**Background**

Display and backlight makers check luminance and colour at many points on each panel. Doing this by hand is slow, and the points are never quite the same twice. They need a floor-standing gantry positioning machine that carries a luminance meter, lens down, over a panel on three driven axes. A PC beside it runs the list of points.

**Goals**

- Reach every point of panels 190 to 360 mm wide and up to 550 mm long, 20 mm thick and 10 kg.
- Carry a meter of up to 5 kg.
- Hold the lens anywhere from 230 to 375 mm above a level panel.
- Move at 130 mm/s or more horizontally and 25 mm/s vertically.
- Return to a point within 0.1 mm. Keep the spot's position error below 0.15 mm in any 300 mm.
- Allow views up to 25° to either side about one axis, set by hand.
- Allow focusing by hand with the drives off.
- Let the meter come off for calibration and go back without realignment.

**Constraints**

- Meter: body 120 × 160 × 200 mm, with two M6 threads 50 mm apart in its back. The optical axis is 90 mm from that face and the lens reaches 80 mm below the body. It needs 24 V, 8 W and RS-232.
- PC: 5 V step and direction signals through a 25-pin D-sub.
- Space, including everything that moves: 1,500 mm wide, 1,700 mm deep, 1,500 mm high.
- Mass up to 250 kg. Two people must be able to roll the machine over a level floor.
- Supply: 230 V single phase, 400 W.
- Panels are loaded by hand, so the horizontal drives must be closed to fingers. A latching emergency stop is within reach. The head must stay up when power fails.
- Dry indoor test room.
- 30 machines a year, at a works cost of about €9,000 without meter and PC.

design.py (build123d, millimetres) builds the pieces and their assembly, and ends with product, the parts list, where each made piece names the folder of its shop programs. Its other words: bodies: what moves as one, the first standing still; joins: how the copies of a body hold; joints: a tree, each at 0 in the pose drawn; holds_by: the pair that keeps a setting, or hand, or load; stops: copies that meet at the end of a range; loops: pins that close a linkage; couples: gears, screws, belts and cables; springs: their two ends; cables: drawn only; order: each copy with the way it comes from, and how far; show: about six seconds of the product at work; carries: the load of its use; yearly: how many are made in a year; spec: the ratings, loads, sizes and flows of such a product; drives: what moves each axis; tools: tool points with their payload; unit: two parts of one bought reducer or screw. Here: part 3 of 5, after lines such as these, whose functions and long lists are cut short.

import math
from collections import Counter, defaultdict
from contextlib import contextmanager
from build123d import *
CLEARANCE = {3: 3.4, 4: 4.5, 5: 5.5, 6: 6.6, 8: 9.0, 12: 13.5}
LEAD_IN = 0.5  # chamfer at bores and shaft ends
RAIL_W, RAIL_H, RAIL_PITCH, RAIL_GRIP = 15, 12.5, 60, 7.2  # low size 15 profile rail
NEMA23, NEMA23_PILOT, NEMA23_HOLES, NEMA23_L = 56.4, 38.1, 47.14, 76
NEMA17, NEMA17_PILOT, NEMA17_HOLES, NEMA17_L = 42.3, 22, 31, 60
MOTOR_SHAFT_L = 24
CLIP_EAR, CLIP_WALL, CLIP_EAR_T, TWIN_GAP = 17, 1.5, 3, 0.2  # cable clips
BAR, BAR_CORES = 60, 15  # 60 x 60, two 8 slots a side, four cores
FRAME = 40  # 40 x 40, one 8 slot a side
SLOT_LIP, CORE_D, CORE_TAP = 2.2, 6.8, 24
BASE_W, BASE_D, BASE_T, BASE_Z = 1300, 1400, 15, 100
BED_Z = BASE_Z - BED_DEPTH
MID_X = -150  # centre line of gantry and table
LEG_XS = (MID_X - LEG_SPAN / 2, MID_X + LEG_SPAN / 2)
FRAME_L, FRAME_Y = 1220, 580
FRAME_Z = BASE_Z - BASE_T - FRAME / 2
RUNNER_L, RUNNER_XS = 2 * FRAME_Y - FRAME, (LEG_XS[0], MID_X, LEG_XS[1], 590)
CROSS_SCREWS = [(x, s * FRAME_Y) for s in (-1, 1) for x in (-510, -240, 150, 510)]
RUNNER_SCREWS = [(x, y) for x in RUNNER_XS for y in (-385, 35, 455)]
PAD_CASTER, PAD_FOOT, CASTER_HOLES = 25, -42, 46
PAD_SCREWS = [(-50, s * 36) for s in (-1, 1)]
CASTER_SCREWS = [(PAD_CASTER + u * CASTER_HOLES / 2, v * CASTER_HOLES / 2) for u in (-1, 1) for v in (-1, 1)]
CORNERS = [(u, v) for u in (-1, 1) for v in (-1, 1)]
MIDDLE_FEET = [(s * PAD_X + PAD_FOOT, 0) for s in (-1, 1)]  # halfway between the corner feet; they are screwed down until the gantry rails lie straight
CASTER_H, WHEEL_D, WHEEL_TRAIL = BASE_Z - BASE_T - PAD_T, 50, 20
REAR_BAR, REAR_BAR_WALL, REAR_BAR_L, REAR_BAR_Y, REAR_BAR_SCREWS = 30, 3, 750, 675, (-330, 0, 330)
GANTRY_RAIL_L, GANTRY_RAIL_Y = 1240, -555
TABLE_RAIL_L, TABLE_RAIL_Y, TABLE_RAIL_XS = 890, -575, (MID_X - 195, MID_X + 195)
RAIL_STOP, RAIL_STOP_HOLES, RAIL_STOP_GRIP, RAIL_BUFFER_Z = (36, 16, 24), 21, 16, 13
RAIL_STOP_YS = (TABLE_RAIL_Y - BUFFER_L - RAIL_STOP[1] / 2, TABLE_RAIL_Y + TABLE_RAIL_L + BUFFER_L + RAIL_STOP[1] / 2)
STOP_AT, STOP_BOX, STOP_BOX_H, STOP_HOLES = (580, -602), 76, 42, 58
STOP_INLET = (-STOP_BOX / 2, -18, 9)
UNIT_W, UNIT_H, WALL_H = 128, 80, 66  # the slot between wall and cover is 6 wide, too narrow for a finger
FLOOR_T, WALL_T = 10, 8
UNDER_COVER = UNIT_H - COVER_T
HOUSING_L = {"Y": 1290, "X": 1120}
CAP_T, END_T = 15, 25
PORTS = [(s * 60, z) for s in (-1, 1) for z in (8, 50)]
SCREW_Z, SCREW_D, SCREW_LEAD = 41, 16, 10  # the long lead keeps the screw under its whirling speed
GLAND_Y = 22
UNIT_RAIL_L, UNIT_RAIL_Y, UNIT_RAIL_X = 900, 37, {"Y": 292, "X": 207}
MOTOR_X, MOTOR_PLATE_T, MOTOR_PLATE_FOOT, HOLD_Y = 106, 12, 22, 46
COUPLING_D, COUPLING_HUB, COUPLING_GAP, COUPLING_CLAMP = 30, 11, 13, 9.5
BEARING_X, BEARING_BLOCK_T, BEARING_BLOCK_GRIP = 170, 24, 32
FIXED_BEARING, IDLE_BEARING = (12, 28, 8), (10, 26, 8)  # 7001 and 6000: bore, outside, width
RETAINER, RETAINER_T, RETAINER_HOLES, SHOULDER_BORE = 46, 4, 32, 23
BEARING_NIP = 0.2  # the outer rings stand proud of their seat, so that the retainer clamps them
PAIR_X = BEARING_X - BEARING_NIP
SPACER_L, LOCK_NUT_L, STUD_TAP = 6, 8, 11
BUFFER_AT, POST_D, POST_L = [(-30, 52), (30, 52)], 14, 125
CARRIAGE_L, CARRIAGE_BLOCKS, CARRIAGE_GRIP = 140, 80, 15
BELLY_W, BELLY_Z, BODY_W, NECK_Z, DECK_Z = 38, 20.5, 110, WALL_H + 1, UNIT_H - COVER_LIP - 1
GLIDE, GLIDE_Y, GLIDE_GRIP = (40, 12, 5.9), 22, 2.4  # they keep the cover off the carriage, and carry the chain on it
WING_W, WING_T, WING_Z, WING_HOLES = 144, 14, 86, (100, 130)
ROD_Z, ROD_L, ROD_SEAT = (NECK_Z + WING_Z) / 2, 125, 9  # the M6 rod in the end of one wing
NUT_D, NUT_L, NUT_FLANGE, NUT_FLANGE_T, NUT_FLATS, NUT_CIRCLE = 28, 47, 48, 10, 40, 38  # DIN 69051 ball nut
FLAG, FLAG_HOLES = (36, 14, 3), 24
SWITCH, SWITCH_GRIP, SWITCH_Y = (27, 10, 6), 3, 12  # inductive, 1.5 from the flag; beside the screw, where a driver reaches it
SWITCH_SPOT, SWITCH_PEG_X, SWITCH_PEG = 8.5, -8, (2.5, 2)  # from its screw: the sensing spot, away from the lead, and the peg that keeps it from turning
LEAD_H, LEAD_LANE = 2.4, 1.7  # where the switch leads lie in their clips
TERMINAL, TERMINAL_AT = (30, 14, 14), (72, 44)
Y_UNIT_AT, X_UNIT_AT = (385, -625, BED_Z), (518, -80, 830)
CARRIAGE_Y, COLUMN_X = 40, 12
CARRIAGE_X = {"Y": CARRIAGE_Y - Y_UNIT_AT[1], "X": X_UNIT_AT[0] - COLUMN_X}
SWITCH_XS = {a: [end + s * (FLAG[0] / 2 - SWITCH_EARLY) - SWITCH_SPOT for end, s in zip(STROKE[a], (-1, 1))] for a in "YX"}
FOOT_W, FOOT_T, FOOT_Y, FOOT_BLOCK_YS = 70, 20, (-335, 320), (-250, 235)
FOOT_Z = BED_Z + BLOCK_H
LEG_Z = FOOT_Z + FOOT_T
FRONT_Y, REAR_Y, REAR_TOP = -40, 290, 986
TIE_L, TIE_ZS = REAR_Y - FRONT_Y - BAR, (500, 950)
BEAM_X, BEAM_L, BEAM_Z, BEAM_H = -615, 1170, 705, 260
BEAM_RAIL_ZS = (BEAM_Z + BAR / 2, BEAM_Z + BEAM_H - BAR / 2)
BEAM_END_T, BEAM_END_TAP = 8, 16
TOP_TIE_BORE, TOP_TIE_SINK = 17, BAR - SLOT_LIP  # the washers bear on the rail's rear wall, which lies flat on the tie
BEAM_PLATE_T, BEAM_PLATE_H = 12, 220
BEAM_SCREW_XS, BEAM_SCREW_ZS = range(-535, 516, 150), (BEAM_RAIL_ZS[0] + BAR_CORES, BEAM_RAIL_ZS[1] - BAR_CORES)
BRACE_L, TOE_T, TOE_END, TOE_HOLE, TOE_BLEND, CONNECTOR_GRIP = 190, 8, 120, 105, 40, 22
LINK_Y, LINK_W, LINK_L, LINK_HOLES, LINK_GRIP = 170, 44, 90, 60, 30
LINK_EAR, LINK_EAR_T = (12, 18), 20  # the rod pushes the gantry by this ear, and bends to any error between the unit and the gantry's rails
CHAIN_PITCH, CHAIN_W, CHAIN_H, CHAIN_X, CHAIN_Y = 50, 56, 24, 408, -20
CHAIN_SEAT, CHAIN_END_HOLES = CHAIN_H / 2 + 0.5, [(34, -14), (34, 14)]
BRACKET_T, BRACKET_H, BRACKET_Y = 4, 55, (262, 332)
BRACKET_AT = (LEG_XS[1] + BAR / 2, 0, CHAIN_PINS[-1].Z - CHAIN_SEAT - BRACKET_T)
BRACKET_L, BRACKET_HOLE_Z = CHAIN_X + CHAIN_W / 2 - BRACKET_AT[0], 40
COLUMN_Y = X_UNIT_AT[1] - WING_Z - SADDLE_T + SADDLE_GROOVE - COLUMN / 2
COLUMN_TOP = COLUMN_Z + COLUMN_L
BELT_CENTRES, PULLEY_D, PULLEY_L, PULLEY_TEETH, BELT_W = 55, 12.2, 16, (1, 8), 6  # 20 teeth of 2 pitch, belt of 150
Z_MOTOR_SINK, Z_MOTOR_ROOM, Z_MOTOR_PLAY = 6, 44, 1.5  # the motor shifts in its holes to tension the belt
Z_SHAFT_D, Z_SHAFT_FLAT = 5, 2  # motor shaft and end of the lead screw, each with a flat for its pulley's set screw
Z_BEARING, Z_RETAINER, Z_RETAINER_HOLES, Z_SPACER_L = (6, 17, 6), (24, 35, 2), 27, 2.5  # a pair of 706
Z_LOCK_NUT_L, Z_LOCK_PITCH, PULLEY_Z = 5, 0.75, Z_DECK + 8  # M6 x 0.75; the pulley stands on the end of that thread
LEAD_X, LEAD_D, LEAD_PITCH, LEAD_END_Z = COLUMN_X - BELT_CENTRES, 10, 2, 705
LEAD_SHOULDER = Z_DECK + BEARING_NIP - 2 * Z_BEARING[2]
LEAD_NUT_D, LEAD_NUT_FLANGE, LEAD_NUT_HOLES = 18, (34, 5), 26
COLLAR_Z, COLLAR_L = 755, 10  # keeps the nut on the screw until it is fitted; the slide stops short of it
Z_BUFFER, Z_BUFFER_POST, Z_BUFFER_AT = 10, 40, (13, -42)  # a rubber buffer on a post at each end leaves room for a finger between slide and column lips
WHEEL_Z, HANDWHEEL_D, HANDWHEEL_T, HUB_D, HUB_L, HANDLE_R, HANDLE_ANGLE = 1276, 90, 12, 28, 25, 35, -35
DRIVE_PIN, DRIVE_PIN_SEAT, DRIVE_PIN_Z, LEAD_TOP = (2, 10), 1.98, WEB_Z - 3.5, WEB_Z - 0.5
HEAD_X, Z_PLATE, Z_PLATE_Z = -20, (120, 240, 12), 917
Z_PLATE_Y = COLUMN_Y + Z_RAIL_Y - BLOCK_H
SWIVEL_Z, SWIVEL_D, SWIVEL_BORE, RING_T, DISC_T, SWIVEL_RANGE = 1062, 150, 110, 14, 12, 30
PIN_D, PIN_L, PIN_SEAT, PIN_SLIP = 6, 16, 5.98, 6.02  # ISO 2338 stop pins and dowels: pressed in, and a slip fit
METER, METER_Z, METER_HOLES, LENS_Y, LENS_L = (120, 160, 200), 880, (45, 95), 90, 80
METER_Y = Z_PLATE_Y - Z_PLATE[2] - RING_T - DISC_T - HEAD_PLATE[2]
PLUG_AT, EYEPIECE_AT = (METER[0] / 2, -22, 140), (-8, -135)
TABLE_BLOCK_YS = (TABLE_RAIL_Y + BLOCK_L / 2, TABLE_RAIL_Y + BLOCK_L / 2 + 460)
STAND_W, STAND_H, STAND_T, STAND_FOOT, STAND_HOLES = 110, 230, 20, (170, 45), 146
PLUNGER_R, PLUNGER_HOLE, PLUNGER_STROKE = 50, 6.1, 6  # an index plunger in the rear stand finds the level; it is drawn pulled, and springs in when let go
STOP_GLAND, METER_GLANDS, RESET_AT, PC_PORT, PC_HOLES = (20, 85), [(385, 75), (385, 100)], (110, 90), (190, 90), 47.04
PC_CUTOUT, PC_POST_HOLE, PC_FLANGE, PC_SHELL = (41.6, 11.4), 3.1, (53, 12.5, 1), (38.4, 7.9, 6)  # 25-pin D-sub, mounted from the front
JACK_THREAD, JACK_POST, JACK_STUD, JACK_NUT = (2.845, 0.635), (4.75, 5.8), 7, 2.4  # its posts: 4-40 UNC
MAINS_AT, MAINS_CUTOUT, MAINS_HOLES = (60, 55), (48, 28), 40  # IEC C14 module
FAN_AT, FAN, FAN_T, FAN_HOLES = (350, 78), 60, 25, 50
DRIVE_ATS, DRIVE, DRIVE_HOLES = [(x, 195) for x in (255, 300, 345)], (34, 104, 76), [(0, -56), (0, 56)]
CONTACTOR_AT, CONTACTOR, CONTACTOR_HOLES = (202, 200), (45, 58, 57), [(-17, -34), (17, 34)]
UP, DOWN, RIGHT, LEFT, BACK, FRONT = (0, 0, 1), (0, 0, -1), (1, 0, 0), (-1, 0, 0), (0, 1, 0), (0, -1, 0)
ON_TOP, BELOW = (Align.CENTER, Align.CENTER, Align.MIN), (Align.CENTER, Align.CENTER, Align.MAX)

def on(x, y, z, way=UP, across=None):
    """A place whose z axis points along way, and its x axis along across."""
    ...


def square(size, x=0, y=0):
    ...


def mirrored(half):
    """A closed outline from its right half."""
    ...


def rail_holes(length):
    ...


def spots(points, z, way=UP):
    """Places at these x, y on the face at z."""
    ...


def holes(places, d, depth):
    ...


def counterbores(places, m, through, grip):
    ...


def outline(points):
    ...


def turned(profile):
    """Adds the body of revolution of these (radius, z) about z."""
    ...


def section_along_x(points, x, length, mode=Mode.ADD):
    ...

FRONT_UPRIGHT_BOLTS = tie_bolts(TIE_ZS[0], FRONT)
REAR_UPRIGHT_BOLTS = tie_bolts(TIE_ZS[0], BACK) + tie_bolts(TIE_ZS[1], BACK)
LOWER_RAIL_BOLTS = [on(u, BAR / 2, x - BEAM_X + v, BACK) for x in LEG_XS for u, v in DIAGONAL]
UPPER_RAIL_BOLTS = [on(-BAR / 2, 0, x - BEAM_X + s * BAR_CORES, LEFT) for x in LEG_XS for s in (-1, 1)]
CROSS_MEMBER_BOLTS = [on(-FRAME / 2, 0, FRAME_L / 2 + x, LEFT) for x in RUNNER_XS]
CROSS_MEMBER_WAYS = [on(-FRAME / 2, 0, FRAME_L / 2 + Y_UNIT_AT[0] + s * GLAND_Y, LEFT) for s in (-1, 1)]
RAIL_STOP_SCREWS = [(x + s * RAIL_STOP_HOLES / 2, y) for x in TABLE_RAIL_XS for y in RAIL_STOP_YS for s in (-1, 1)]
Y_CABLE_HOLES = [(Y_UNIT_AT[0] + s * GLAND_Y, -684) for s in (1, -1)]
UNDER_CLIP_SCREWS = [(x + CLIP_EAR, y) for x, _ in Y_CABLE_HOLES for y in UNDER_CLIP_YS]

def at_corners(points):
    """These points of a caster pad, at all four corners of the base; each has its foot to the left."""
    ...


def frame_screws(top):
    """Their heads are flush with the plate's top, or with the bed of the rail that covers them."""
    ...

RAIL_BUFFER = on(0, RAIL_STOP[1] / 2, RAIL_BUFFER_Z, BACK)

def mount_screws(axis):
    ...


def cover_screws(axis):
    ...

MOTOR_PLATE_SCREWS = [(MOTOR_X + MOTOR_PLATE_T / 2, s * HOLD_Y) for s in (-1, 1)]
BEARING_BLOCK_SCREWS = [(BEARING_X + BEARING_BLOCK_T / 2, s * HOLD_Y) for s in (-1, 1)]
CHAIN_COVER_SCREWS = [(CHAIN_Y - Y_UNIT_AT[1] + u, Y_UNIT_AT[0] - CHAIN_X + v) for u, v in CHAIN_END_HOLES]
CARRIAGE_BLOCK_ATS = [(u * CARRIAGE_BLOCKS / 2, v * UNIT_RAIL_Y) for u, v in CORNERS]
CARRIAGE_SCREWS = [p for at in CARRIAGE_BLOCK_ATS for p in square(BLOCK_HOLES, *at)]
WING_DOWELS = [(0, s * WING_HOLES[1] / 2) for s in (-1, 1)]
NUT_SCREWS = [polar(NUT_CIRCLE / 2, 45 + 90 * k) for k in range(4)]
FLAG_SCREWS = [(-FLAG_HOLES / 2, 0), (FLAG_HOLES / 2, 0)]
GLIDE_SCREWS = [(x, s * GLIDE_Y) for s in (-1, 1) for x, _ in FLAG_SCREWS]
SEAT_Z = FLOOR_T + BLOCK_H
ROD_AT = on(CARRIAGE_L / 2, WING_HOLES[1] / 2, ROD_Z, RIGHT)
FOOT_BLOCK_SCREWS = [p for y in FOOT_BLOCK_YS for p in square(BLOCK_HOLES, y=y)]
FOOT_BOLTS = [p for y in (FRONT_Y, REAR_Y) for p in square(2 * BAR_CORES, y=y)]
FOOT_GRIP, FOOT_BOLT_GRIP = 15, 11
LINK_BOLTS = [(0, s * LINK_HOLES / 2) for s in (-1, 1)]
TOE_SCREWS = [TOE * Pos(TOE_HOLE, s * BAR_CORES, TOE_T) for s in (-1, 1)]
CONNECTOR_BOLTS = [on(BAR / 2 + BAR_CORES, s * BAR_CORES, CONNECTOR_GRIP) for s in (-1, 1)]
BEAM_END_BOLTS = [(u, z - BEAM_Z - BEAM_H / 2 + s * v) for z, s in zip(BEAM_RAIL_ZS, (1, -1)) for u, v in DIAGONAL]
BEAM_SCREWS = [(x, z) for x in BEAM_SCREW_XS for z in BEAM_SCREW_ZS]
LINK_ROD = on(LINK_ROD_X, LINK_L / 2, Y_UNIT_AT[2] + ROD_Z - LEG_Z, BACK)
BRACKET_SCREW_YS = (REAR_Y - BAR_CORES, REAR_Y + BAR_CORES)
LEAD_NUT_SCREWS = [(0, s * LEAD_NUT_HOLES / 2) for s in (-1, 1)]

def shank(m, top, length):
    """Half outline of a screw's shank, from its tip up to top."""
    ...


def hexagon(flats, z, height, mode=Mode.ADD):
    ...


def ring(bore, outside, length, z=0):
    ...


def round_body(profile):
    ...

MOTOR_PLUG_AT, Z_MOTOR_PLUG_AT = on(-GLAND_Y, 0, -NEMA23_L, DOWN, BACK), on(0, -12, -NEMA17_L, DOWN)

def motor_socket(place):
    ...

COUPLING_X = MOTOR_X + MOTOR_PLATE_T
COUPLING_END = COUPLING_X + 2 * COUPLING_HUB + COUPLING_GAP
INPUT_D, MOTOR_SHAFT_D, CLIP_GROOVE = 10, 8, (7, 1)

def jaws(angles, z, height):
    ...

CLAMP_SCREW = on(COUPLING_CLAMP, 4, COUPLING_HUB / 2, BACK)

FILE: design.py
def make_spider():
    with BuildPart() as part:
        jaws(range(0, 360, 90), 0, COUPLING_GAP)
        Cylinder(6.4, COUPLING_GAP, align=ON_TOP)
        with PolarLocations(6.3, 4):
            Box(1, 4, COUPLING_GAP, align=ON_TOP)
        holes([on(0, 0, COUPLING_GAP)], INPUT_D + 0.5, COUPLING_GAP)
    return part.part


def make_motor_stator():
    with BuildPart() as part:
        with BuildSketch():
            RectangleRounded(NEMA23, NEMA23, 4)
        extrude(amount=-NEMA23_L)
        with Locations(*spots(square(NEMA23), -5)):
            Box(19, 19, NEMA23_L, align=BELOW, mode=Mode.SUBTRACT)
        Cylinder(NEMA23_PILOT / 2 - 0.02, 1.6, align=ON_TOP)
        holes([on(0, 0, -12)], 32, NEMA23_L - 24)
        holes([on(0, 0, 1.6)], MOTOR_SHAFT_D + 0.06, NEMA23_L - 2)
        holes(spots(square(NEMA23_HOLES), 0), 5, 5)
        motor_socket(MOTOR_PLUG_AT)
    return part.part


def rotor(shaft, core, length):
    r, c = shaft / 2, core / 2
    return round_body([(0, 5 - length), (r, 5 - length), (r, 12.05 - length), (c, 12.05 - length), (c, -12.05), (r, -12.05), (r, MOTOR_SHAFT_L - LEAD_IN), (r - LEAD_IN, MOTOR_SHAFT_L), (0, MOTOR_SHAFT_L)])


def make_motor_rotor():
    return rotor(MOTOR_SHAFT_D, 31.6, NEMA23_L)


def make_z_motor_stator():
    with BuildPart() as part:
        with BuildSketch() as sketch:
            Rectangle(NEMA17, NEMA17)
            chamfer(sketch.vertices(), 4)
        extrude(amount=-NEMA17_L)
        Cylinder(NEMA17_PILOT / 2 - 0.02, 2, align=ON_TOP)
        holes([on(0, 0, -12)], 26, NEMA17_L - 24)
        holes([on(0, 0, 2)], Z_SHAFT_D + 0.06, NEMA17_L - 2)
        holes(spots(square(NEMA17_HOLES), 0), 3, 5)
        motor_socket(Z_MOTOR_PLUG_AT)
    return part.part


def shaft_flat(z, length):
    with Locations((Z_SHAFT_FLAT, -Z_SHAFT_D / 2, z)):
        Box(Z_SHAFT_D, Z_SHAFT_D, length, align=Align.MIN, mode=Mode.SUBTRACT)


def make_z_motor_rotor():
    with BuildPart() as part:
        add(rotor(Z_SHAFT_D, 25.6, NEMA17_L))
        shaft_flat(MOTOR_SHAFT_L - 18, 18)
    return part.part


PULLEY_HUB_R, PULLEY_SCREW_Z = 8, 12.5
PULLEY_SCREW = on(PULLEY_HUB_R, 0, PULLEY_SCREW_Z, RIGHT)


def make_pulley():
    low, high = PULLEY_TEETH
    with BuildPart() as part:
        turned([(0, 0), (9, 0), (9, low), (PULLEY_D / 2, low), (PULLEY_D / 2, high), (9, high), (9, high + low), (PULLEY_HUB_R, high + low), (PULLEY_HUB_R, PULLEY_L), (0, PULLEY_L)])
        with BuildSketch(Plane.XY.offset(low)):
            with PolarLocations(PULLEY_D / 2, 20):
                Rectangle(1.5, 1.1)
        extrude(amount=high - low, mode=Mode.SUBTRACT)
        holes([on(0, 0, PULLEY_L)], Z_SHAFT_D, PULLEY_L)
        holes([PULLEY_SCREW], 3, PULLEY_HUB_R)
    return part.part


def make_belt():
    with BuildPart() as part:
        with BuildSketch():
            SlotCenterToCenter(BELT_CENTRES, PULLEY_D + 1.6)
            SlotCenterToCenter(BELT_CENTRES, PULLEY_D, mode=Mode.SUBTRACT)
        extrude(amount=BELT_W)
    return part.part


COLLAR_PIN, Z_LOCK_THREAD_L = (3, 16), 7

def make_lead_screw():
    """Its bearing shoulder lies on z = 0; the journal is turned below the root of the thread."""
    r, journal, shaft = LEAD_D / 2, Z_BEARING[0] / 2, Z_SHAFT_D / 2
    end, step, top = LEAD_END_Z - LEAD_SHOULDER, PULLEY_Z - LEAD_SHOULDER, LEAD_TOP - LEAD_SHOULDER
    with BuildPart() as part:
        turned([(0, end), (r - 1, end), (r, end + 1), (r, 0), (journal, 0), (journal, step), (shaft, step), (shaft, top - LEAD_IN), (shaft - LEAD_IN, top), (0, top)])
        shaft_flat(step + PULLEY_SCREW_Z - 4, 8)
        holes([on(shaft, 0, DRIVE_PIN_Z - LEAD_SHOULDER, RIGHT)], DRIVE_PIN_SEAT, Z_SHAFT_D)
        holes([on(r, 0, COLLAR_Z + COLLAR_L / 2 - LEAD_SHOULDER, RIGHT)], COLLAR_PIN[0], LEAD_D)
    return part.part


def make_spring_pin():
    return ring(1.8, COLLAR_PIN[0] + 0.08, COLLAR_PIN[1], -COLLAR_PIN[1] / 2)


def make_lead_nut():
    with BuildPart() as part:
        Cylinder(LEAD_NUT_FLANGE[0] / 2, LEAD_NUT_FLANGE[1], align=ON_TOP)
        Cylinder(LEAD_NUT_D / 2 - 0.02, 20, align=BELOW)
        holes([on(0, 0, LEAD_NUT_FLANGE[1])], LEAD_D + 0.06, 25)
        holes(spots(LEAD_NUT_SCREWS, LEAD_NUT_FLANGE[1]), CLEARANCE[4], LEAD_NUT_FLANGE[1])
    return part.part


def make_collar():
    with BuildPart() as part:
        Cylinder(9, COLLAR_L, align=ON_TOP)
        holes([on(0, 0, COLLAR_L)], LEAD_D + 0.04, COLLAR_L)
        holes([on(9, 0, COLLAR_L / 2, RIGHT)], COLLAR_PIN[0], 18)
    return part.part


def make_buffer(d, length, m):
    return round_body([*shank(m, 0, 9), (d / 2, 0), (d / 2, length - 1), (d / 2 - 1, length), (0, length)])


def make_handle():
    return round_body([*shank(6, 0, 10), (5, 0), (5, 10), (6.5, 11), (8, 40), (7.5, 48), (5, 50), (0, 50)])


def make_limit_switch():
    """Its lead leaves toward -x."""
    with BuildPart() as part:
        Box(*SWITCH, align=ON_TOP)
        with Locations((SWITCH_PEG_X, 0)):
            Cylinder(SWITCH_PEG[0] / 2, SWITCH_PEG[1], align=BELOW)
        counterbores([on(0, 0, SWITCH[2])], 3, SWITCH[2], SWITCH_GRIP)
        holes([on(SWITCH_SPOT, 0, SWITCH[2])], 7, 0.1)  # sensing face
    return part.part


def make_terminal_block():
    with BuildPart() as part:
        Box(*TERMINAL, align=ON_TOP)
        counterbores([on(0, 0, TERMINAL[2])], 3, TERMINAL[2], SWITCH_GRIP)
        holes(spots([(u * 9, v * 3.5) for u, v in CORNERS], TERMINAL[2]), 4, 2)
    return part.part


# ================================================================ bought pieces: energy chain
def chain_eyes(reach):
    """The outer cheeks of a link, with their eyes at the origin."""
    for s in (-1, 1):
        with Locations((0, 0, s * (CHAIN_W / 2 - 1.5))):
            Cylinder(CHAIN_H / 2, 3)
            Box(reach, CHAIN_H, 3, align=(Align.MIN, Align.CENTER, Align.CENTER))
            Cylinder(4.1, 3, mode=Mode.SUBTRACT)


def chain_pins(x, reach):
    """The inner cheeks, with their pins at x."""
    for s in (-1, 1):
        with Locations((x, 0, s * (CHAIN_W / 2 - 4.6))):
            Cylinder(CHAIN_H / 2, 3)
            Box(reach, CHAIN_H, 3, align=(Align.MAX, Align.CENTER, Align.CENTER))
        with Locations((x, 0, s * (CHAIN_W / 2 - 2))):
            Cylinder(4, 4)


def make_chain_link():
    with BuildPart() as part:
        chain_eyes(CHAIN_PITCH - CHAIN_H / 2 - 0.5)
        chain_pins(CHAIN_PITCH, CHAIN_PITCH - CHAIN_H / 2 - 0.5)
        with Locations(*[(CHAIN_PITCH / 2, s * (CHAIN_H / 2 - 1.5), 0) for s in (-1, 1)]):
            Box(18, 3, CHAIN_W)
        with Locations(*[(CHAIN_PITCH / 2, 0, s * (CHAIN_W / 2 - 3)) for s in (-1, 1)]):
            Box(18, CHAIN_H, 3)
    return part.part


def chain_floor(s):
    """The plate by which an end of the chain is screwed down; s = -1 at the fixed end, 1 at the moving one."""
    with Locations((s * 30, -s * (CHAIN_SEAT - 1.5), 0)):
        Box(30, 3, CHAIN_W)
    holes([on(s * u, -s * (CHAIN_SEAT - 3), v, (0, s, 0)) for u, v in CHAIN_END_HOLES], CLEARANCE[4], 3)


def make_chain_fixed_end():
    with BuildPart() as part:
        chain_pins(0, 45)
        chain_floor(-1)
    return part.part


def make_chain_moving_end():
    with BuildPart() as part:
        chain_eyes(45)
        chain_floor(1)
    return part.part


# ================================================================ bought pieces: meter, hand parts, casters
def make_meter():
    """Its mounting face lies on y = 0, its lens points down and its eyepiece up."""
    width, depth, height = METER
    with BuildPart() as part:
        with BuildSketch():
            with Locations((0, -depth / 2)):
                RectangleRounded(width, depth, 8)
        extrude(amount=height)
        chamfer(part.faces().sort_by(Axis.Z)[0].edges(), 6)
        with BuildSketch(Plane.XY.offset(height - 24)):  # rear bezel
            with Locations((0, -depth / 2 - 2)):
                RectangleRounded(width + 6, depth + 4, 6)
        extrude(amount=24)
        section_along_x([(20 - depth, height), (0, height), (0, height + 22), (-30, height + 22)], 6 - width / 2, width - 12)  # sloping display face
        with BuildSketch(Plane.XZ.offset(depth)):  # well of the carrying handle
            with Locations((0, 100)):
                RectangleRounded(72, 140, 8)
        extrude(amount=-8, mode=Mode.SUBTRACT)
        with BuildSketch(Plane.XZ.offset(depth - 8)):  # handle
            with Locations((-13, 104), (13, 104)):
                RectangleRounded(16, 104, 5)
        extrude(amount=9)
        with BuildSketch(Plane.YZ.offset(width / 2)):  # field and range selectors
            with Locations((-120, 150), (-128, 40)):
                RectangleRounded(44, 52, 8)
        extrude(amount=5)
        with Locations(on(-width / 2, -135, 140, LEFT)):  # viewfinder shutter knob
            Cylinder(12, 14, align=ON_TOP)
        with Locations((0, -LENS_Y, 0)):
            Cylinder(48, 14, align=BELOW)
            Cylinder(36, LENS_L - 30, align=BELOW)
            Cylinder(31, LENS_L, align=BELOW)
        with Locations((*EYEPIECE_AT, height)):
            Cylinder(13, 36, align=ON_TOP)
            with Locations((0, 0, 30)):
                Cylinder(18, 16, align=ON_TOP)
                Cylinder(14, 24, align=ON_TOP)
        holes([on(*EYEPIECE_AT, height + 54)], 18, 6)
        holes([on(0, -LENS_Y, -LENS_L, DOWN)], 54, 10)
        holes([on(0, 0, z, BACK) for z in METER_HOLES], 6, 12)
        with Locations(on(*PLUG_AT, RIGHT, UP)):  # 25-pin D-sub
            Box(39, 9, 6, align=BELOW, mode=Mode.SUBTRACT)
    return part.part


def make_meter_lens():
    return round_body([(0, 0), (27, 0), (27, 3), (14, 5.2), (0, 6)])


PLUG_L = 48


def make_meter_plug():
    with BuildPart() as part:
        extrude(Plane.XZ * outline(mirrored([(27, 0), (27, 22), (10, PLUG_L)])), 8, both=True)
        Box(39, 9, 6, align=BELOW)
    return part.part


DOG_L, DOG_TIP = 25, (4, 3.5)


def dog_point(m, length, tip):
    """Half outline of a shank that ends in a dog of that diameter and length."""
    return [(0, -length), (tip[0] / 2, -length), (tip[0] / 2, tip[1] - length), (m / 2, tip[1] - length), (m / 2, 0)]


def make_thumb_screw(m, length, tip=None):
    """DIN 464: a knurled head over a shank of that length."""
    head, neck, top = {5: (20, 7.5, 11.5), 6: (24, 10, 15), 8: (30, 12, 18)}[m]
    with BuildPart() as part:
        turned([*(dog_point(m, length, tip) if tip else shank(m, 0, length)), (m, 0), (m, neck), (head / 2, neck), (head / 2, top - 1), (head / 2 - 1, top), (0, top)])
        with BuildSketch(Plane.XY.offset(neck)):
            with PolarLocations(head / 2, 24):
                Rectangle(1, 1, rotation=45)
        extrude(amount=top - neck, mode=Mode.SUBTRACT)
    return part.part


def make_dog_screw(m, length, tip):
    with BuildPart() as part:
        turned([*dog_point(m, length, tip), (0, 0)])
        hexagon(m / 2, -0.6 * m, m, Mode.SUBTRACT)
    return part.part


CONE_L, CONE_TIP = 25, 1.5  # ISO 4027


def make_cone_screw(m, length, tip):
    with BuildPart() as part:
        turned([(0, -length), (tip / 2, -length), (m / 2, (m - tip) / 2 - length), (m / 2, 0), (0, 0)])
        hexagon(m / 2, -0.6 * m, m, Mode.SUBTRACT)
    return part.part


PLUNGER_HEX = (14, 6)


def make_plunger_body():
    """Its shoulder bears on z = 0."""
    with BuildPart() as part:
        turned([*shank(12, 0, STAND_T), (0, 0)])
        hexagon(PLUNGER_HEX[0], 0, PLUNGER_HEX[1])
        holes([on(0, 0, PLUNGER_HEX[1])], PIN_D + 0.04, PLUNGER_HEX[1] + STAND_T)
        holes([on(0, 0, -2)], 8.2, 4 + PLUNGER_STROKE + 1)
    return part.part


def make_plunger_pin():
    r, knob = PIN_D / 2 - 0.01, PLUNGER_HEX[1] + PLUNGER_STROKE
    return round_body([(0, -STAND_T), (r - LEAD_IN, -STAND_T), (r, LEAD_IN - STAND_T), (r, -6), (4, -6), (4, -2), (r, -2), (r, knob), (7, knob), (7, knob + 8), (12.5, knob + 12), (12.5, knob + 17), (0, knob + 19)])


LEVER_STUD = 40


def make_clamp_lever(reach):
    with BuildPart() as part:
        turned([*shank(8, 0, LEVER_STUD), (8, 0), (8, 10), (10, 12), (10, 22), (7, 25), (0, 25)])
        with Locations(on(0, 0, 17, (1, 0, 0.1), BACK)):
            Cone(4.5, 6 if reach < 100 else 5, reach, align=ON_TOP)
    return part.part


TRUNNION_L = 20


def make_trunnion():
    """ISO 7379: its shoulder ends at z = 0."""
    with BuildPart() as part:
        turned([*shank(8, 0, 13), (4.99, 0), (4.99, TRUNNION_L), (8, TRUNNION_L), (8, TRUNNION_L + 6), (7, TRUNNION_L + 7), (0, TRUNNION_L + 7)])
        hexagon(5, TRUNNION_L + 3, 4, Mode.SUBTRACT)
    return part.part


WHEEL_AT = (0, -WHEEL_TRAIL, WHEEL_D / 2 - CASTER_H)


def make_caster_fork():
    with BuildPart() as part:
        with BuildSketch():
            RectangleRounded(62, 62, 6)
        extrude(amount=-3)
        Cylinder(22, 16, align=BELOW)
        for s in (-1, 1):
            section_along_x([(16, -12), (-18, -12), (-WHEEL_TRAIL - 9, WHEEL_AT[2]), (-WHEEL_TRAIL - 5, WHEEL_AT[2] - 8), (-WHEEL_TRAIL + 7, WHEEL_AT[2] - 8)], s * 14 - 1.5, 3)
        with Locations(on(*WHEEL_AT, RIGHT)):
            Cylinder(4, 34)
        holes(spots(square(CASTER_HOLES), 0), CLEARANCE[6], 3)
    return part.part


def make_caster_wheel():
    r = WHEEL_D / 2
    return round_body([(4.1, -12.3), (8, -12.3), (8, -8), (r - 8, -8), (r - 8, -11), (r - 3, -11), (r, -7), (r, 7), (r - 3, 11), (r - 8, 11), (r - 8, 8), (8, 8), (8, 12.3), (4.1, 12.3)])


LEVELLER_H = 94
MIDDLE_LEVELLER_H = BASE_Z  # its stud ends flush with the base plate


def make_levelling_foot(height):
    with BuildPart() as part:
        turned([(0, 0), (21, 0), (21, 6), (10, 14), (6, 14), (6, height), (0, height)])
        hexagon(14, 14, 8)
    return part.part


# ================================================================ bought pieces: electrics
STOP_BOX_WALL = 6  # at its threaded entry


def make_stop_box():
    with BuildPart() as part:
        with BuildSketch():
            RectangleRounded(STOP_BOX, STOP_BOX, 6)
        extrude(amount=STOP_BOX_H)
        fillet(part.faces().sort_by(Axis.Z)[-1].edges(), 3)
        with Locations((0, 0, 2.5)):
            Box(STOP_BOX - 2 * STOP_BOX_WALL, STOP_HOLES - 9, STOP_BOX_H - 5.5, align=ON_TOP, mode=Mode.SUBTRACT)
        with BuildSketch(Plane.XY.offset(STOP_BOX_H - 14)):  # seam of the lid
            Rectangle(STOP_BOX + 2, STOP_BOX + 2)
            RectangleRounded(STOP_BOX - 1.2, STOP_BOX - 1.2, 5.4, mode=Mode.SUBTRACT)
        extrude(amount=0.8, mode=Mode.SUBTRACT)
        holes([on(0, 0, STOP_BOX_H)], 22, 3)
        counterbores(spots(square(STOP_HOLES), STOP_BOX_H), 4, STOP_BOX_H, STOP_BOX_H - 6)
        holes([on(*STOP_INLET, LEFT)], 12, STOP_BOX_WALL)  # M12 x 1.5
    return part.part


def make_stop_button():
    with BuildPart() as part:
        turned([(0, -3), (11, -3), (11, 0), (15, 0), (15, 18), (17, 22), (20, 24), (20, 34), (17, 39), (0, 41)])
        with Locations((0, 0, -3)):
            Box(30, 40, 32, align=BELOW)
    return part.part


def terminal_strip(places, z):
    holes(spots(places, z), 5, 2)


def make_supply(size, mounts, m):
    with BuildPart() as part:
        Box(*size, align=ON_TOP)
        with BuildSketch(Plane.XY.offset(size[2])):
            with Locations((0, 10)):
                with GridLocations(10, 1, int(size[0] / 12), 1):
                    Rectangle(4, size[1] / 2)
        extrude(amount=-1, mode=Mode.SUBTRACT)
        terminal_strip([(x, 8 - size[1] / 2) for x in range(-30, 31, 10)], size[2])
        holes(spots(mounts, 0, DOWN), m, 4)
    return part.part


def make_drive():
    with BuildPart() as part:
        Box(*DRIVE, align=ON_TOP)
        Box(DRIVE[0], 2 * DRIVE_HOLES[1][1] + 6, 3, align=ON_TOP)
        with Locations(*[(DRIVE[0] / 2, 0, z) for z in range(12, 70, 9)]):  # heat sink
            Box(16, DRIVE[1], 5, mode=Mode.SUBTRACT)
        terminal_strip([(0, y) for y in range(-40, 41, 10)], DRIVE[2])
        holes(spots(DRIVE_HOLES, 3), CLEARANCE[4], 3)
    return part.part


def make_contactor():
    with BuildPart() as part:
        Box(*CONTACTOR, align=ON_TOP)
        Box(CONTACTOR[0], 2 * CONTACTOR_HOLES[1][1] + 10, 3, align=ON_TOP)
        terminal_strip([(x, y) for x in (-15, -5, 5, 15) for y in (-20, 20)], CONTACTOR[2])
        holes(spots(CONTACTOR_HOLES, 3), CLEARANCE[4], 3)
    return part.part


PC_SCREWS, MAINS_SCREWS = [(s * PC_HOLES / 2, 0) for s in (-1, 1)], [(0, s * MAINS_HOLES / 2) for s in (-1, 1)]
PC_DEPTH, MAINS_DEPTH = 12, 45


def make_pc_socket():
    """Its flange lies on the outside of the wall, on z = 0."""
    length, width, height = PC_SHELL
    with BuildPart() as part:
        Box(*PC_FLANGE, align=ON_TOP)
        Box(PC_CUTOUT[0] - 0.6, PC_CUTOUT[1] - 0.6, PC_DEPTH, align=BELOW)
        with BuildSketch(Plane.XY.offset(PC_FLANGE[2])) as sketch:
            Trapezoid(length, width, 80)
            fillet(sketch.vertices(), 2.5)
        extrude(amount=height)
        holes(spots(PC_SCREWS, PC_FLANGE[2]), PC_POST_HOLE, PC_FLANGE[2])
    return part.part


def make_jack_post():
    with BuildPart() as part:
        turned([*shank(JACK_THREAD[0], 0, JACK_STUD), (0, 0)])
        hexagon(JACK_POST[0], 0, JACK_POST[1])
        holes([on(0, 0, JACK_POST[1])], JACK_THREAD[0], JACK_POST[1] - 1)
    return part.part


def make_mains_inlet():
    """Its flange lies inside the wall, on z = 0, and its face stands out through it."""
    length, width = MAINS_CUTOUT
    with BuildPart() as part:
        Box(54, 48, 5, align=BELOW)
        Box(length - 1, width - 1, MAINS_DEPTH, align=BELOW)
        Box(length - 1, width - 1, 6, align=ON_TOP)
        with Locations((0, 0, 6)):
            Box(24, 20, 16, align=BELOW, mode=Mode.SUBTRACT)
        holes(spots(MAINS_SCREWS, 0), 3, 5)
    return part.part


def make_reset_button():
    return round_body([(0, -30), (8, -30), (8, 0), (10, 0), (10, 5), (7, 5), (7, 8), (0, 8)])


def make_fan_frame():
    with BuildPart() as part:
        with BuildSketch():
            RectangleRounded(FAN, FAN, 4)
            Circle(FAN / 2 - 1.5, mode=Mode.SUBTRACT)
        extrude(amount=-FAN_T)
        Cylinder(12, 3, align=BELOW)
        with PolarLocations(0, 2, start_angle=45, angular_range=180):
            Box(FAN, 3, 3, align=BELOW)
        Cylinder(2, FAN_T - 3, align=BELOW)
        holes(spots(square(FAN_HOLES), 0), 4, 10)
    return part.part


def make_fan_rotor():
    with BuildPart() as part:
        turned([(2, -4), (12, -4), (12, 2 - FAN_T), (2, 2 - FAN_T)])
        with Locations((0, 0, -13)):
            with PolarLocations(18.5, 7):
                Box(16, 1, 17, rotation=(40, 0, 0))
    return part.part


# ================================================================ where each copy goes, in the order of assembly
PLACES, BODIES, JOINS, ORDER = defaultdict(list), defaultdict(list, base=[]), [], []
open_steps = [ORDER]
# Screws in the moving bodies and on the rails are set with threadlocker
SCREW_STANDARDS = {"Cap screw": "ISO4762", "Button screw": "ISO7380", "Sunk screw": "ISO10642", "Set screw": "ISO4026"}


def listed(v):
    return [round(c, 4) + 0.0 for c in v]


def pointing(place, way=UP):
    """That direction of a place, as the product sees it."""
    return listed((place * Pos(*way)).position - place.position)


def copies(piece, body, places):
    first = len(PLACES[piece]) + 1
    PLACES[piece] += places
    names = [f"{piece}-{first + k}" for k in range(len(places))]
    BODIES[body] += names
    return names


def step(names, way=None, travel=0, **words):
    open_steps[-1].append({"put": names, **({"from": list(way), "travel": travel} if way else {}), **words})
    return names


def fit(piece, body, place, way=None, travel=0, **words):
    return step(copies(piece, body, [place]), way, travel, **words)[0]


def fit_all(piece, body, places, way, travel):
    return step(copies(piece, body, places), way, travel)


def screws(kind, m, length, body, places, travel=None, beside=None):
    """Screwed in along their axes; under an overhang they come to their holes from beside."""
    names, way, travel = copies(f"{kind} M{m}x{length}", body, places), pointing(places[0]), travel or length + 5
    return step(names, path=[listed(Vector(way) * travel), list(beside)]) if beside else step(names, way, travel)


def core_screws(body, key_ways, width, way, travel):
    """Their heads slide along the far slot of a profile of that width; they are turned through the key ways as the mating profile comes on."""
    return fit_all("Button screw M8x20", body, sunk(key_ways, width - SLOT_LIP), way, travel)


def within(frame, places):
    return [frame * place for place in places]


def sunk(places, depth):
    return [place * Pos(0, 0, -depth) for place in places]


@contextmanager
def group(name, way, travel):
    """What is built aside, and then put in as one."""
    open_steps.append([])
    yield
    steps = open_steps.pop()
    open_steps[-1] += [{"group": name, "steps": steps}, {"put": [f"@{name}"], "from": list(way), "travel": travel}]


def join(a, others, how):
    JOINS.extend([a, b, how] for b in ([others] if isinstance(others, str) else others))


def lay_rail(piece, length, body, start):
    fit(piece, body, start, pointing(start), 60)
    screws("Cap screw", 4, 14, body, [start * Pos(x, 0, RAIL_GRIP) for x in rail_holes(length)])


def bearing(name, fixed, turning, place, way, travel):
    step(copies(f"{name} outer ring", fixed, [place]) + copies(f"{name} inner ring", turning, [place]), way, travel)


def e_clip(shaft, body, place):
    join(shaft, fit("E-clip", body, place, pointing(place, LEFT), 25), "snap")


def plug(piece, socket, body, place):
    join(socket, fit(piece, body, place, pointing(place), 15), "press")  # a plug is latched or screwed to its socket


def lead_clips(wall_piece, body, places):
    join(wall_piece, fit_all("Lead clip", body, places, pointing(places[0]), 60), "glue")


def cable_clips(body, places, piece="Cable clip", m=4, travel=15):
    fit_all(piece, body, places, pointing(places[0]), travel)
    screws("Button screw", m, 10, body, sunk(places, -CLIP_EAR_T))


def limit_switches(body, places):
    fit_all("Limit switch", body, places, pointing(places[0]), 15)
    screws("Cap screw", 3, 10, body, sunk(places, -SWITCH_GRIP))


def terminal_block(body, place):
    fit("Terminal block", body, place, pointing(place), 60)
    screws("Cap screw", 3, 10, body, sunk([place], -SWITCH_GRIP))


def flag(body, place):
    fit("Flag", body, place, pointing(place), 10)
    screws("Sunk screw", 3, 8, body, within(place, spots(FLAG_SCREWS, FLAG[2])))


def glands(body, places):
    return fit_all("Cable gland", body, places, pointing(places[0]), 12)


def lay_base():
    under = BASE_Z - BASE_T
    fit("Base plate", "base", Pos(0, 0, under))
    with group("under-frame", DOWN, 60):
        fit_all("Frame runner", "base", [on(x, -RUNNER_L / 2, FRAME_Z, BACK) for x in RUNNER_XS], UP, 50)
        fit_all("Frame nut", "base", [on(x, y, under, UP, BACK) for x, y in RUNNER_SCREWS], BACK, RUNNER_L)
        for side, s in (("front", -1), ("rear", 1)):
            member = on(-FRAME_L / 2, s * FRAME_Y, FRAME_Z, RIGHT, (0, -s, 0))
            with group(f"{side} cross member", (0, s, 0), 30):
                bar = fit("Frame cross member", "base", member)
                fit_all("Frame nut", "base", [on(x, y, under) for x, y in CROSS_SCREWS if y * s > 0], RIGHT, FRAME_L)
                core_screws("base", within(member, CROSS_MEMBER_BOLTS), FRAME, RIGHT, FRAME_L)
                for end in within(member, [on(0, 0, 0, DOWN), on(0, 0, FRAME_L)]):  # caps cover the sawn ends
                    join(bar, fit("Frame cap", "base", end, pointing(end), 15), "press")
                if side == "front":
                    join(bar, fit_all("Cable bush", "base", within(member, CROSS_MEMBER_WAYS), FRONT, FRAME + 5), "press")
    screws("Sunk screw", 6, 25, "base", frame_screws(BASE_Z))
    fit_all("Caster pad", "base", spots(at_corners([(0, 0)]), CASTER_H), DOWN, 20)
    screws("Cap screw", 6, 25, "base", spots(at_corners(PAD_SCREWS), CASTER_H, DOWN))
    for x, y in at_corners([(PAD_CASTER, 0)]):
        step(copies("Caster fork", "base", [Pos(x, y, CASTER_H)]) + copies("Caster wheel", "base", [Pos(x, y, CASTER_H) * on(*WHEEL_AT, RIGHT)]), DOWN, 20)
    screws("Cap screw", 6, 25, "base", spots(at_corners(CASTER_SCREWS), CASTER_H - 3, DOWN), 100)
    fit_all("Nut M12", "base", spots(at_corners([(PAD_FOOT, 0)]), CASTER_H, DOWN), DOWN, 15)
    fit_all("Levelling foot", "base", spots(at_corners([(PAD_FOOT, 0)]), 0), DOWN, 40)
    fit_all("Nut M12", "base", spots(MIDDLE_FEET, under, DOWN), DOWN, 15)
    fit_all("Middle foot", "base", spots(MIDDLE_FEET, 0), DOWN, 40)
    cable_clips("base", spots(UNDER_CLIP_SCREWS, under, DOWN))
    fit("Rear bar", "base", Pos(MID_X, REAR_BAR_Y, BASE_Z + REAR_BAR / 2), UP, 20)
    screws("Cap screw", 6, 12, "base", [on(MID_X + x, REAR_BAR_Y, BASE_Z + REAR_BAR_WALL) for x in REAR_BAR_SCREWS], 50)
    for x in LEG_XS:
        lay_rail("Gantry rail", GANTRY_RAIL_L, "base", on(x, GANTRY_RAIL_Y, BED_Z, UP, BACK))
    fit_all("Block", "gantry", [on(x, y, BED_Z, UP, BACK) for x in LEG_XS for y in FOOT_BLOCK_YS], FRONT, 860)
    for x in TABLE_RAIL_XS:
        lay_rail("Table rail", TABLE_RAIL_L, "base", on(x, TABLE_RAIL_Y, BED_Z, UP, BACK))
    fit_all("Block", "table", [on(x, y, BED_Z, UP, BACK) for x in TABLE_RAIL_XS for y in TABLE_BLOCK_YS], FRONT, 540)
    for k, stop in enumerate(on(x, y, BASE_Z, UP, across) for x in TABLE_RAIL_XS for y, across in zip(RAIL_STOP_YS, (RIGHT, LEFT))):
        with group(f"rail stop {k + 1}", UP, 30):
            fit("Rail stop", "base", stop)
            fit("Buffer", "base", stop * RAIL_BUFFER, pointing(stop, BACK), 15)
    screws("Cap screw", 5, 30, "base", spots(RAIL_STOP_SCREWS, BASE_Z + RAIL_STOP_GRIP))
    step(copies("Base grommet", "base", spots(Y_CABLE_HOLES, BASE_Z)), UP, 25)


UNITS = {"Y": on(*Y_UNIT_AT, UP, BACK), "X": on(*X_UNIT_AT, FRONT, LEFT)}


def build_unit(axis, fixed, moving):
    unit, length, turning = UNITS[axis], HOUSING_L[axis], f"{axis} screw"
    up, to_idle, to_motor = pointing(unit), pointing(unit, RIGHT), pointing(unit, LEFT)
    carriage = unit * Pos(CARRIAGE_X[axis], 0, 0)

    def on_screw(x):
        return unit * on(x, 0, SCREW_Z, RIGHT)

    def buffers(places):
        if axis == "Y":
            fit_all("Buffer post", fixed, places, pointing(places[0]), 15)
            places = sunk(places, -POST_L)
        fit_all("Buffer", fixed, places, pointing(places[0]), 15)

    def coupling_hub(piece, shaft, place, way):
        join(fit(piece, turning, place, way, 30), shaft, "clamp")
        screws("Cap screw", 3, 12, turning, [place * CLAMP_SCREW])

    trough = fit(f"{axis} housing", fixed, unit, up, 30)
    screws("Cap screw", 6, 20, fixed, within(unit, spots(mount_screws(axis), FLOOR_T)))
    for s in (-1, 1):
        lay_rail("Unit rail", UNIT_RAIL_L, fixed, unit * Pos(UNIT_RAIL_X[axis], s * UNIT_RAIL_Y, FLOOR_T))
    fit_all("Block", moving, within(carriage, spots(CARRIAGE_BLOCK_ATS, FLOOR_T)), to_idle, 720)
    limit_switches(fixed, [unit * Pos(x, SWITCH_Y, FLOOR_T) for x in SWITCH_XS[axis]])
    lead_clips(trough, fixed, [unit * Pos(SWITCH_XS[axis][0] + x, -LEAD_LANE, FLOOR_T) for x in (0, 200, 400, 600)])
    with group(f"{axis} screw set", up, 100):
        nut = carriage * on(-CARRIAGE_L / 2, 0, SCREW_Z, LEFT)
        shaft, _ = step(copies(f"{axis} ball screw", turning, [on_screw(0)]) + copies(f"{axis} ball nut", moving, [nut]))
        slide = fit("Carriage", moving, carriage, to_idle, 720)
        if axis == "X":
            join(slide, fit_all("Dowel", moving, within(carriage, spots(WING_DOWELS, WING_Z - PIN_L / 2)), up, PIN_L), "press")
        screws("Cap screw", 5, 20, moving, within(nut, spots(NUT_SCREWS, NUT_FLANGE_T)))
        flag(moving, carriage * on(0, SWITCH_Y, BELLY_Z, DOWN))
        fit_all("Glide", moving, [carriage * Pos(0, s * GLIDE_Y, DECK_Z) for s in (-1, 1)], up, 25)
        screws("Cap screw", 3, 8, moving, within(carriage, spots(GLIDE_SCREWS, DECK_Z + GLIDE_GRIP)))
        bearing("Idle bearing", fixed, turning, on_screw(length), to_idle, 20)
        e_clip(shaft, turning, on_screw(length + IDLE_BEARING[2]))
        with group(f"{axis} fixed end", to_motor, 230):
            block = unit * on(BEARING_X, 0, 0, RIGHT)
            fit("Bearing block", fixed, block)
            for k in (1, 0):
                bearing("Fixed bearing", fixed, turning, on_screw(PAIR_X + k * FIXED_BEARING[2]), to_motor, 25)
            fit("Bearing retainer", fixed, on_screw(PAIR_X - RETAINER_T), to_motor, 10)
            screws("Cap screw", 4, 12, fixed, within(block, spots(square(RETAINER_HOLES, y=SCREW_Z), -RETAINER_T - BEARING_NIP, DOWN)))
            buffers(within(block, spots(BUFFER_AT, BEARING_BLOCK_T)))
        fit("Bearing spacer", turning, on_screw(PAIR_X - SPACER_L), to_motor, 40)
        fit("Lock nut", turning, on_screw(PAIR_X - SPACER_L - LOCK_NUT_L), to_motor, 30)
        coupling_hub("Screw hub", shaft, unit * on(COUPLING_END, 0, SCREW_Z, LEFT, FRONT), to_motor)
        spider = fit("Spider", turning, on_screw(COUPLING_X + COUPLING_HUB), to_motor, 20)
    screws("Cap screw", 4, 20, moving, within(carriage, spots(CARRIAGE_SCREWS, SEAT_Z + CARRIAGE_GRIP)))
    screws("Cap screw", 5, 40, fixed, within(unit, spots(BEARING_BLOCK_SCREWS, FLOOR_T + BEARING_BLOCK_GRIP)))
    with group(f"{axis} motor", to_motor, 160):
        fit("Motor plate", fixed, unit * on(MOTOR_X, 0, 0, RIGHT))
        stator, motor = step(copies("Motor stator", fixed, [on_screw(MOTOR_X)]) + copies("Motor rotor", turning, [on_screw(MOTOR_X)]), to_motor, 30)
        screws("Cap screw", 4, 16, fixed, within(on_screw(MOTOR_X), spots(square(NEMA23_HOLES), -5, DOWN)))
        coupling_hub("Motor hub", motor, on_screw(COUPLING_X), to_idle)
    join(spider, [f"{hub}-{len(PLACES[hub])}" for hub in ("Motor hub", "Screw hub")], "press")  # its lobes are slightly squeezed between the jaws
    plug("Motor plug", stator, fixed, on_screw(MOTOR_X) * MOTOR_PLUG_AT)
    screws("Cap screw", 5, 30, fixed, within(unit, spots(MOTOR_PLATE_SCREWS, FLOOR_T + MOTOR_PLATE_FOOT)))
    terminal_block(fixed, unit * Pos(*TERMINAL_AT, FLOOR_T))
    end = unit * on(length + END_T, 0, 0, LEFT, FRONT)
    with group(f"{axis} idle end", to_idle, 180):
        fit("End block", fixed, end)
        buffers(within(end, spots(BUFFER_AT, END_T)))
    screws("Cap screw", 4, 35, fixed, within(end, spots(PORTS, 0, DOWN)))
    cap = unit * on(-CAP_T, 0, 0, RIGHT)
    fit("End cap", fixed, cap, up, 100)
    screws("Cap screw", 4, 25, fixed, within(cap, spots(PORTS, 0, DOWN)))
    glands(fixed, [cap * on(s * GLAND_Y, SCREW_Z, 0, DOWN) for s in (-1, 1)])
    if axis == "Y":
        with group("Y cover", up, 30):
            sheet = fit("Y cover", fixed, unit)
            join(sheet, fit_all("Clinch nut", fixed, within(unit, spots(CHAIN_COVER_SCREWS, UNDER_COVER, DOWN)), DOWN, 15), "press")
    else:
        fit("X cover", fixed, unit, up, 30)
    screws("Sunk screw", 3, 10, fixed, within(unit, spots(cover_screws(axis), UNIT_H)))

def connectors(corner, outward, along):
    """A brace across the corner between two faces: its place, and those of its two connectors."""
    outward, along = Vector(outward).normalized(), Vector(along).normalized()
    brace = on(*(Vector(corner) + outward * (BRACE_L + BAR) / 2 - along * BRACE_L / 2), tuple(along), tuple(outward))
    return brace, brace * on(-BAR / 2, 0, 0, DOWN), brace * on(-BAR / 2, 0, BRACE_L)


KNEES = [connectors((x + s * BAR / 2, FRONT_Y, BEAM_Z), (s, 0, -1), (s, 0, 1)) for x, s in zip(LEG_XS, (1, -1))]
STRUTS = [connectors((x, FRONT_Y - BAR / 2, LEG_Z), (0, -1, 1), (0, 1, 1)) for x in LEG_XS]
TIE_CLIPS = [on(LEG_XS[1] + BAR / 2, y, TIE_ZS[0] - BAR_CORES, RIGHT, DOWN) for y in (70, 200)]
BEAM_REAR = FRONT_Y + BAR / 2
Z_LOOP_CLIP = on(180, BEAM_REAR, BEAM_SCREW_ZS[1], BACK, UP)
METER_LOOP_CLIP = on(300, FRONT_Y + BAR_CORES, BEAM_Z + BEAM_H, UP, BACK)
METER_DROP_CLIP = on(425, BEAM_REAR, BEAM_RAIL_ZS[0] - BAR_CORES, BACK)
NUT_M6 = (10, 5.2)  # ISO 4032


def toe_nuts(connector):
    return sunk(within(connector, TOE_SCREWS), TOE_T)


def slot_nuts(places, way, travel):
    """Slid in along way, from the end of their profile."""
    fit_all("Slot nut", "gantry", [on(*p.position, pointing(p), way) for p in places], way, travel)


def set_brace(name, brace, *ends):
    with group(name, pointing(brace, RIGHT), 80):
        fit("Brace", "gantry", brace)
        for end in ends:
            fit("Brace connector", "gantry", end, pointing(end), 20)
            screws("Cap screw", 8, 40, "gantry", within(end, CONNECTOR_BOLTS))
    for end in ends:
        screws("Button screw", 6, 16, "gantry", within(end, TOE_SCREWS))


def build_gantry():
    bracket_screws = [Pos(*BRACKET_AT) * on(BRACKET_T, y, BRACKET_HOLE_Z, RIGHT) for y in BRACKET_SCREW_YS]
    for side, x, knee, strut in zip(("left", "right"), LEG_XS, KNEES, STRUTS):
        foot, front, rear = Pos(x, 0, FOOT_Z), Pos(x, FRONT_Y, LEG_Z), Pos(x, REAR_Y, LEG_Z)
        with group(f"{side} leg", UP, 120):
            fit("Front upright", "gantry", front)
            slot_nuts(toe_nuts(knee[1]) + toe_nuts(strut[2]), UP, 360)
            core_screws("gantry", within(front, FRONT_UPRIGHT_BOLTS), BAR, UP, 240)
            fit("Tie", "gantry", on(x, FRONT_Y + BAR / 2, TIE_ZS[0], BACK), BACK, 25)
            if side == "right":
                slot_nuts(TIE_CLIPS, BACK, TIE_L)
            with group(f"{side} rear upright", BACK, 25):
                post = fit("Rear upright", "gantry", rear)
                core_screws("gantry", within(rear, REAR_UPRIGHT_BOLTS), BAR, UP, 520)
                if side == "right":
                    slot_nuts(sunk(bracket_screws, BRACKET_T), UP, 660)
            fit("Tie", "gantry", on(x, FRONT_Y + BAR / 2, TIE_ZS[1], BACK), FRONT, 25)
            join(post, fit("Profile cap", "gantry", Pos(x, REAR_Y, REAR_TOP), UP, 15), "press")
            fit("Foot", "gantry", foot, DOWN, 20)
            screws("Cap screw", 8, 30, "gantry", within(foot, spots(FOOT_BOLTS, FOOT_T - FOOT_BOLT_GRIP, DOWN)))
        screws("Cap screw", 4, 20, "gantry", within(foot, spots(FOOT_BLOCK_SCREWS, FOOT_GRIP)), 90, beside=(-80, 0, 0))
        set_brace(f"{side} strut", *strut)
    link, wing = Pos(LEG_XS[1], LINK_Y, LEG_Z), UNITS["Y"] * Pos(CARRIAGE_X["Y"], 0, 0) * ROD_AT
    ear = link * LINK_ROD
    with group("thrust rod", BACK, ROD_SEAT + 5):
        fit("Thrust rod", "gantry", wing * Pos(0, 0, ROD_L - ROD_SEAT))
        fit("Nut M6", "gantry", wing, FRONT, ROD_SEAT + 10)
        fit("Nut M6", "gantry", ear * Pos(0, 0, -LINK_EAR_T - NUT_M6[1]), BACK, LINK_EAR_T + 25)
    fit("Drive link", "gantry", link, path=[[0, LINK_EAR_T + 15, 0], [-90, 0, 0]])
    screws("Cap screw", 8, 45, "gantry", within(link, spots(LINK_BOLTS, LINK_GRIP)), 90, beside=(-80, 0, 0))
    fit("Nut M6", "gantry", ear, BACK, 20)
    lower, upper = (on(BEAM_X, FRONT_Y, z, RIGHT) for z in BEAM_RAIL_ZS)
    plate = on(0, FRONT_Y - BAR / 2, 0, FRONT)
    plate_nuts = [[plate * Pos(x, z) for x in BEAM_SCREW_XS] for z in BEAM_SCREW_ZS]
    with group("lower beam rail", UP, 310):
        fit("Lower beam rail", "gantry", lower)
        core_screws("gantry", within(lower, LOWER_RAIL_BOLTS[:2]), BAR, LEFT, 80)
        slot_nuts(plate_nuts[0] + [nut for knee in KNEES for nut in toe_nuts(knee[2])] + [METER_DROP_CLIP], RIGHT, BEAM_L)
        core_screws("gantry", within(lower, LOWER_RAIL_BOLTS[2:]), BAR, RIGHT, 320)
    with group("upper beam rail", FRONT, 80):
        fit("Upper beam rail", "gantry", upper)
        slot_nuts(plate_nuts[1] + [Z_LOOP_CLIP, METER_LOOP_CLIP], RIGHT, BEAM_L)
    fit_all("Washer screw", "gantry", sunk(within(upper, UPPER_RAIL_BOLTS), TOP_TIE_SINK), FRONT, TOP_TIE_SINK + 30)
    for end in (on(BEAM_X, FRONT_Y, BEAM_Z + BEAM_H / 2, LEFT, FRONT), on(BEAM_X + BEAM_L, FRONT_Y, BEAM_Z + BEAM_H / 2, RIGHT)):
        fit("Beam end plate", "gantry", end, pointing(end), 15)
        screws("Button screw", 8, 20, "gantry", within(end, spots(BEAM_END_BOLTS, BEAM_END_T)))
    fit("Beam plate", "gantry", plate, FRONT, 20)
    screws("Button screw", 6, 20, "gantry", within(plate, spots(BEAM_SCREWS, BEAM_PLATE_T)))
    for side, knee in zip(("left", "right"), KNEES):
        set_brace(f"{side} knee", *knee)
    fit("Chain bracket", "gantry", Pos(*BRACKET_AT), RIGHT, 20)
    screws("Button screw", 6, 12, "gantry", bracket_screws)
    for piece, clips in (("Bundle clip", TIE_CLIPS), ("Twin clip", [Z_LOOP_CLIP]), ("Beam clip", [METER_DROP_CLIP]), ("Beam clip", [METER_LOOP_CLIP])):
        cable_clips("gantry", clips, piece, 6)


COLUMN_AT = Pos(COLUMN_X, COLUMN_Y, 0)
LEAD_AT = Pos(LEAD_X, COLUMN_Y, 0)
SCREW_AT = LEAD_AT * Rot(0, 0, HANDLE_ANGLE)
Z_MOTOR_AT = COLUMN_AT * Pos(0, 0, COLUMN_TOP + Z_MOTOR_SINK)
HEAD = on(HEAD_X, Z_PLATE_Y, SWIVEL_Z, FRONT)  # on the back of the Z plate, at the swivel's axis
METER_AT = Pos(HEAD_X, METER_Y, METER_Z)


def z_buffer(place):
    fit("Hex spacer", "carriage", place, pointing(place), 12)
    fit("Z buffer", "carriage", place * Pos(0, 0, Z_BUFFER_POST), pointing(place), 15)
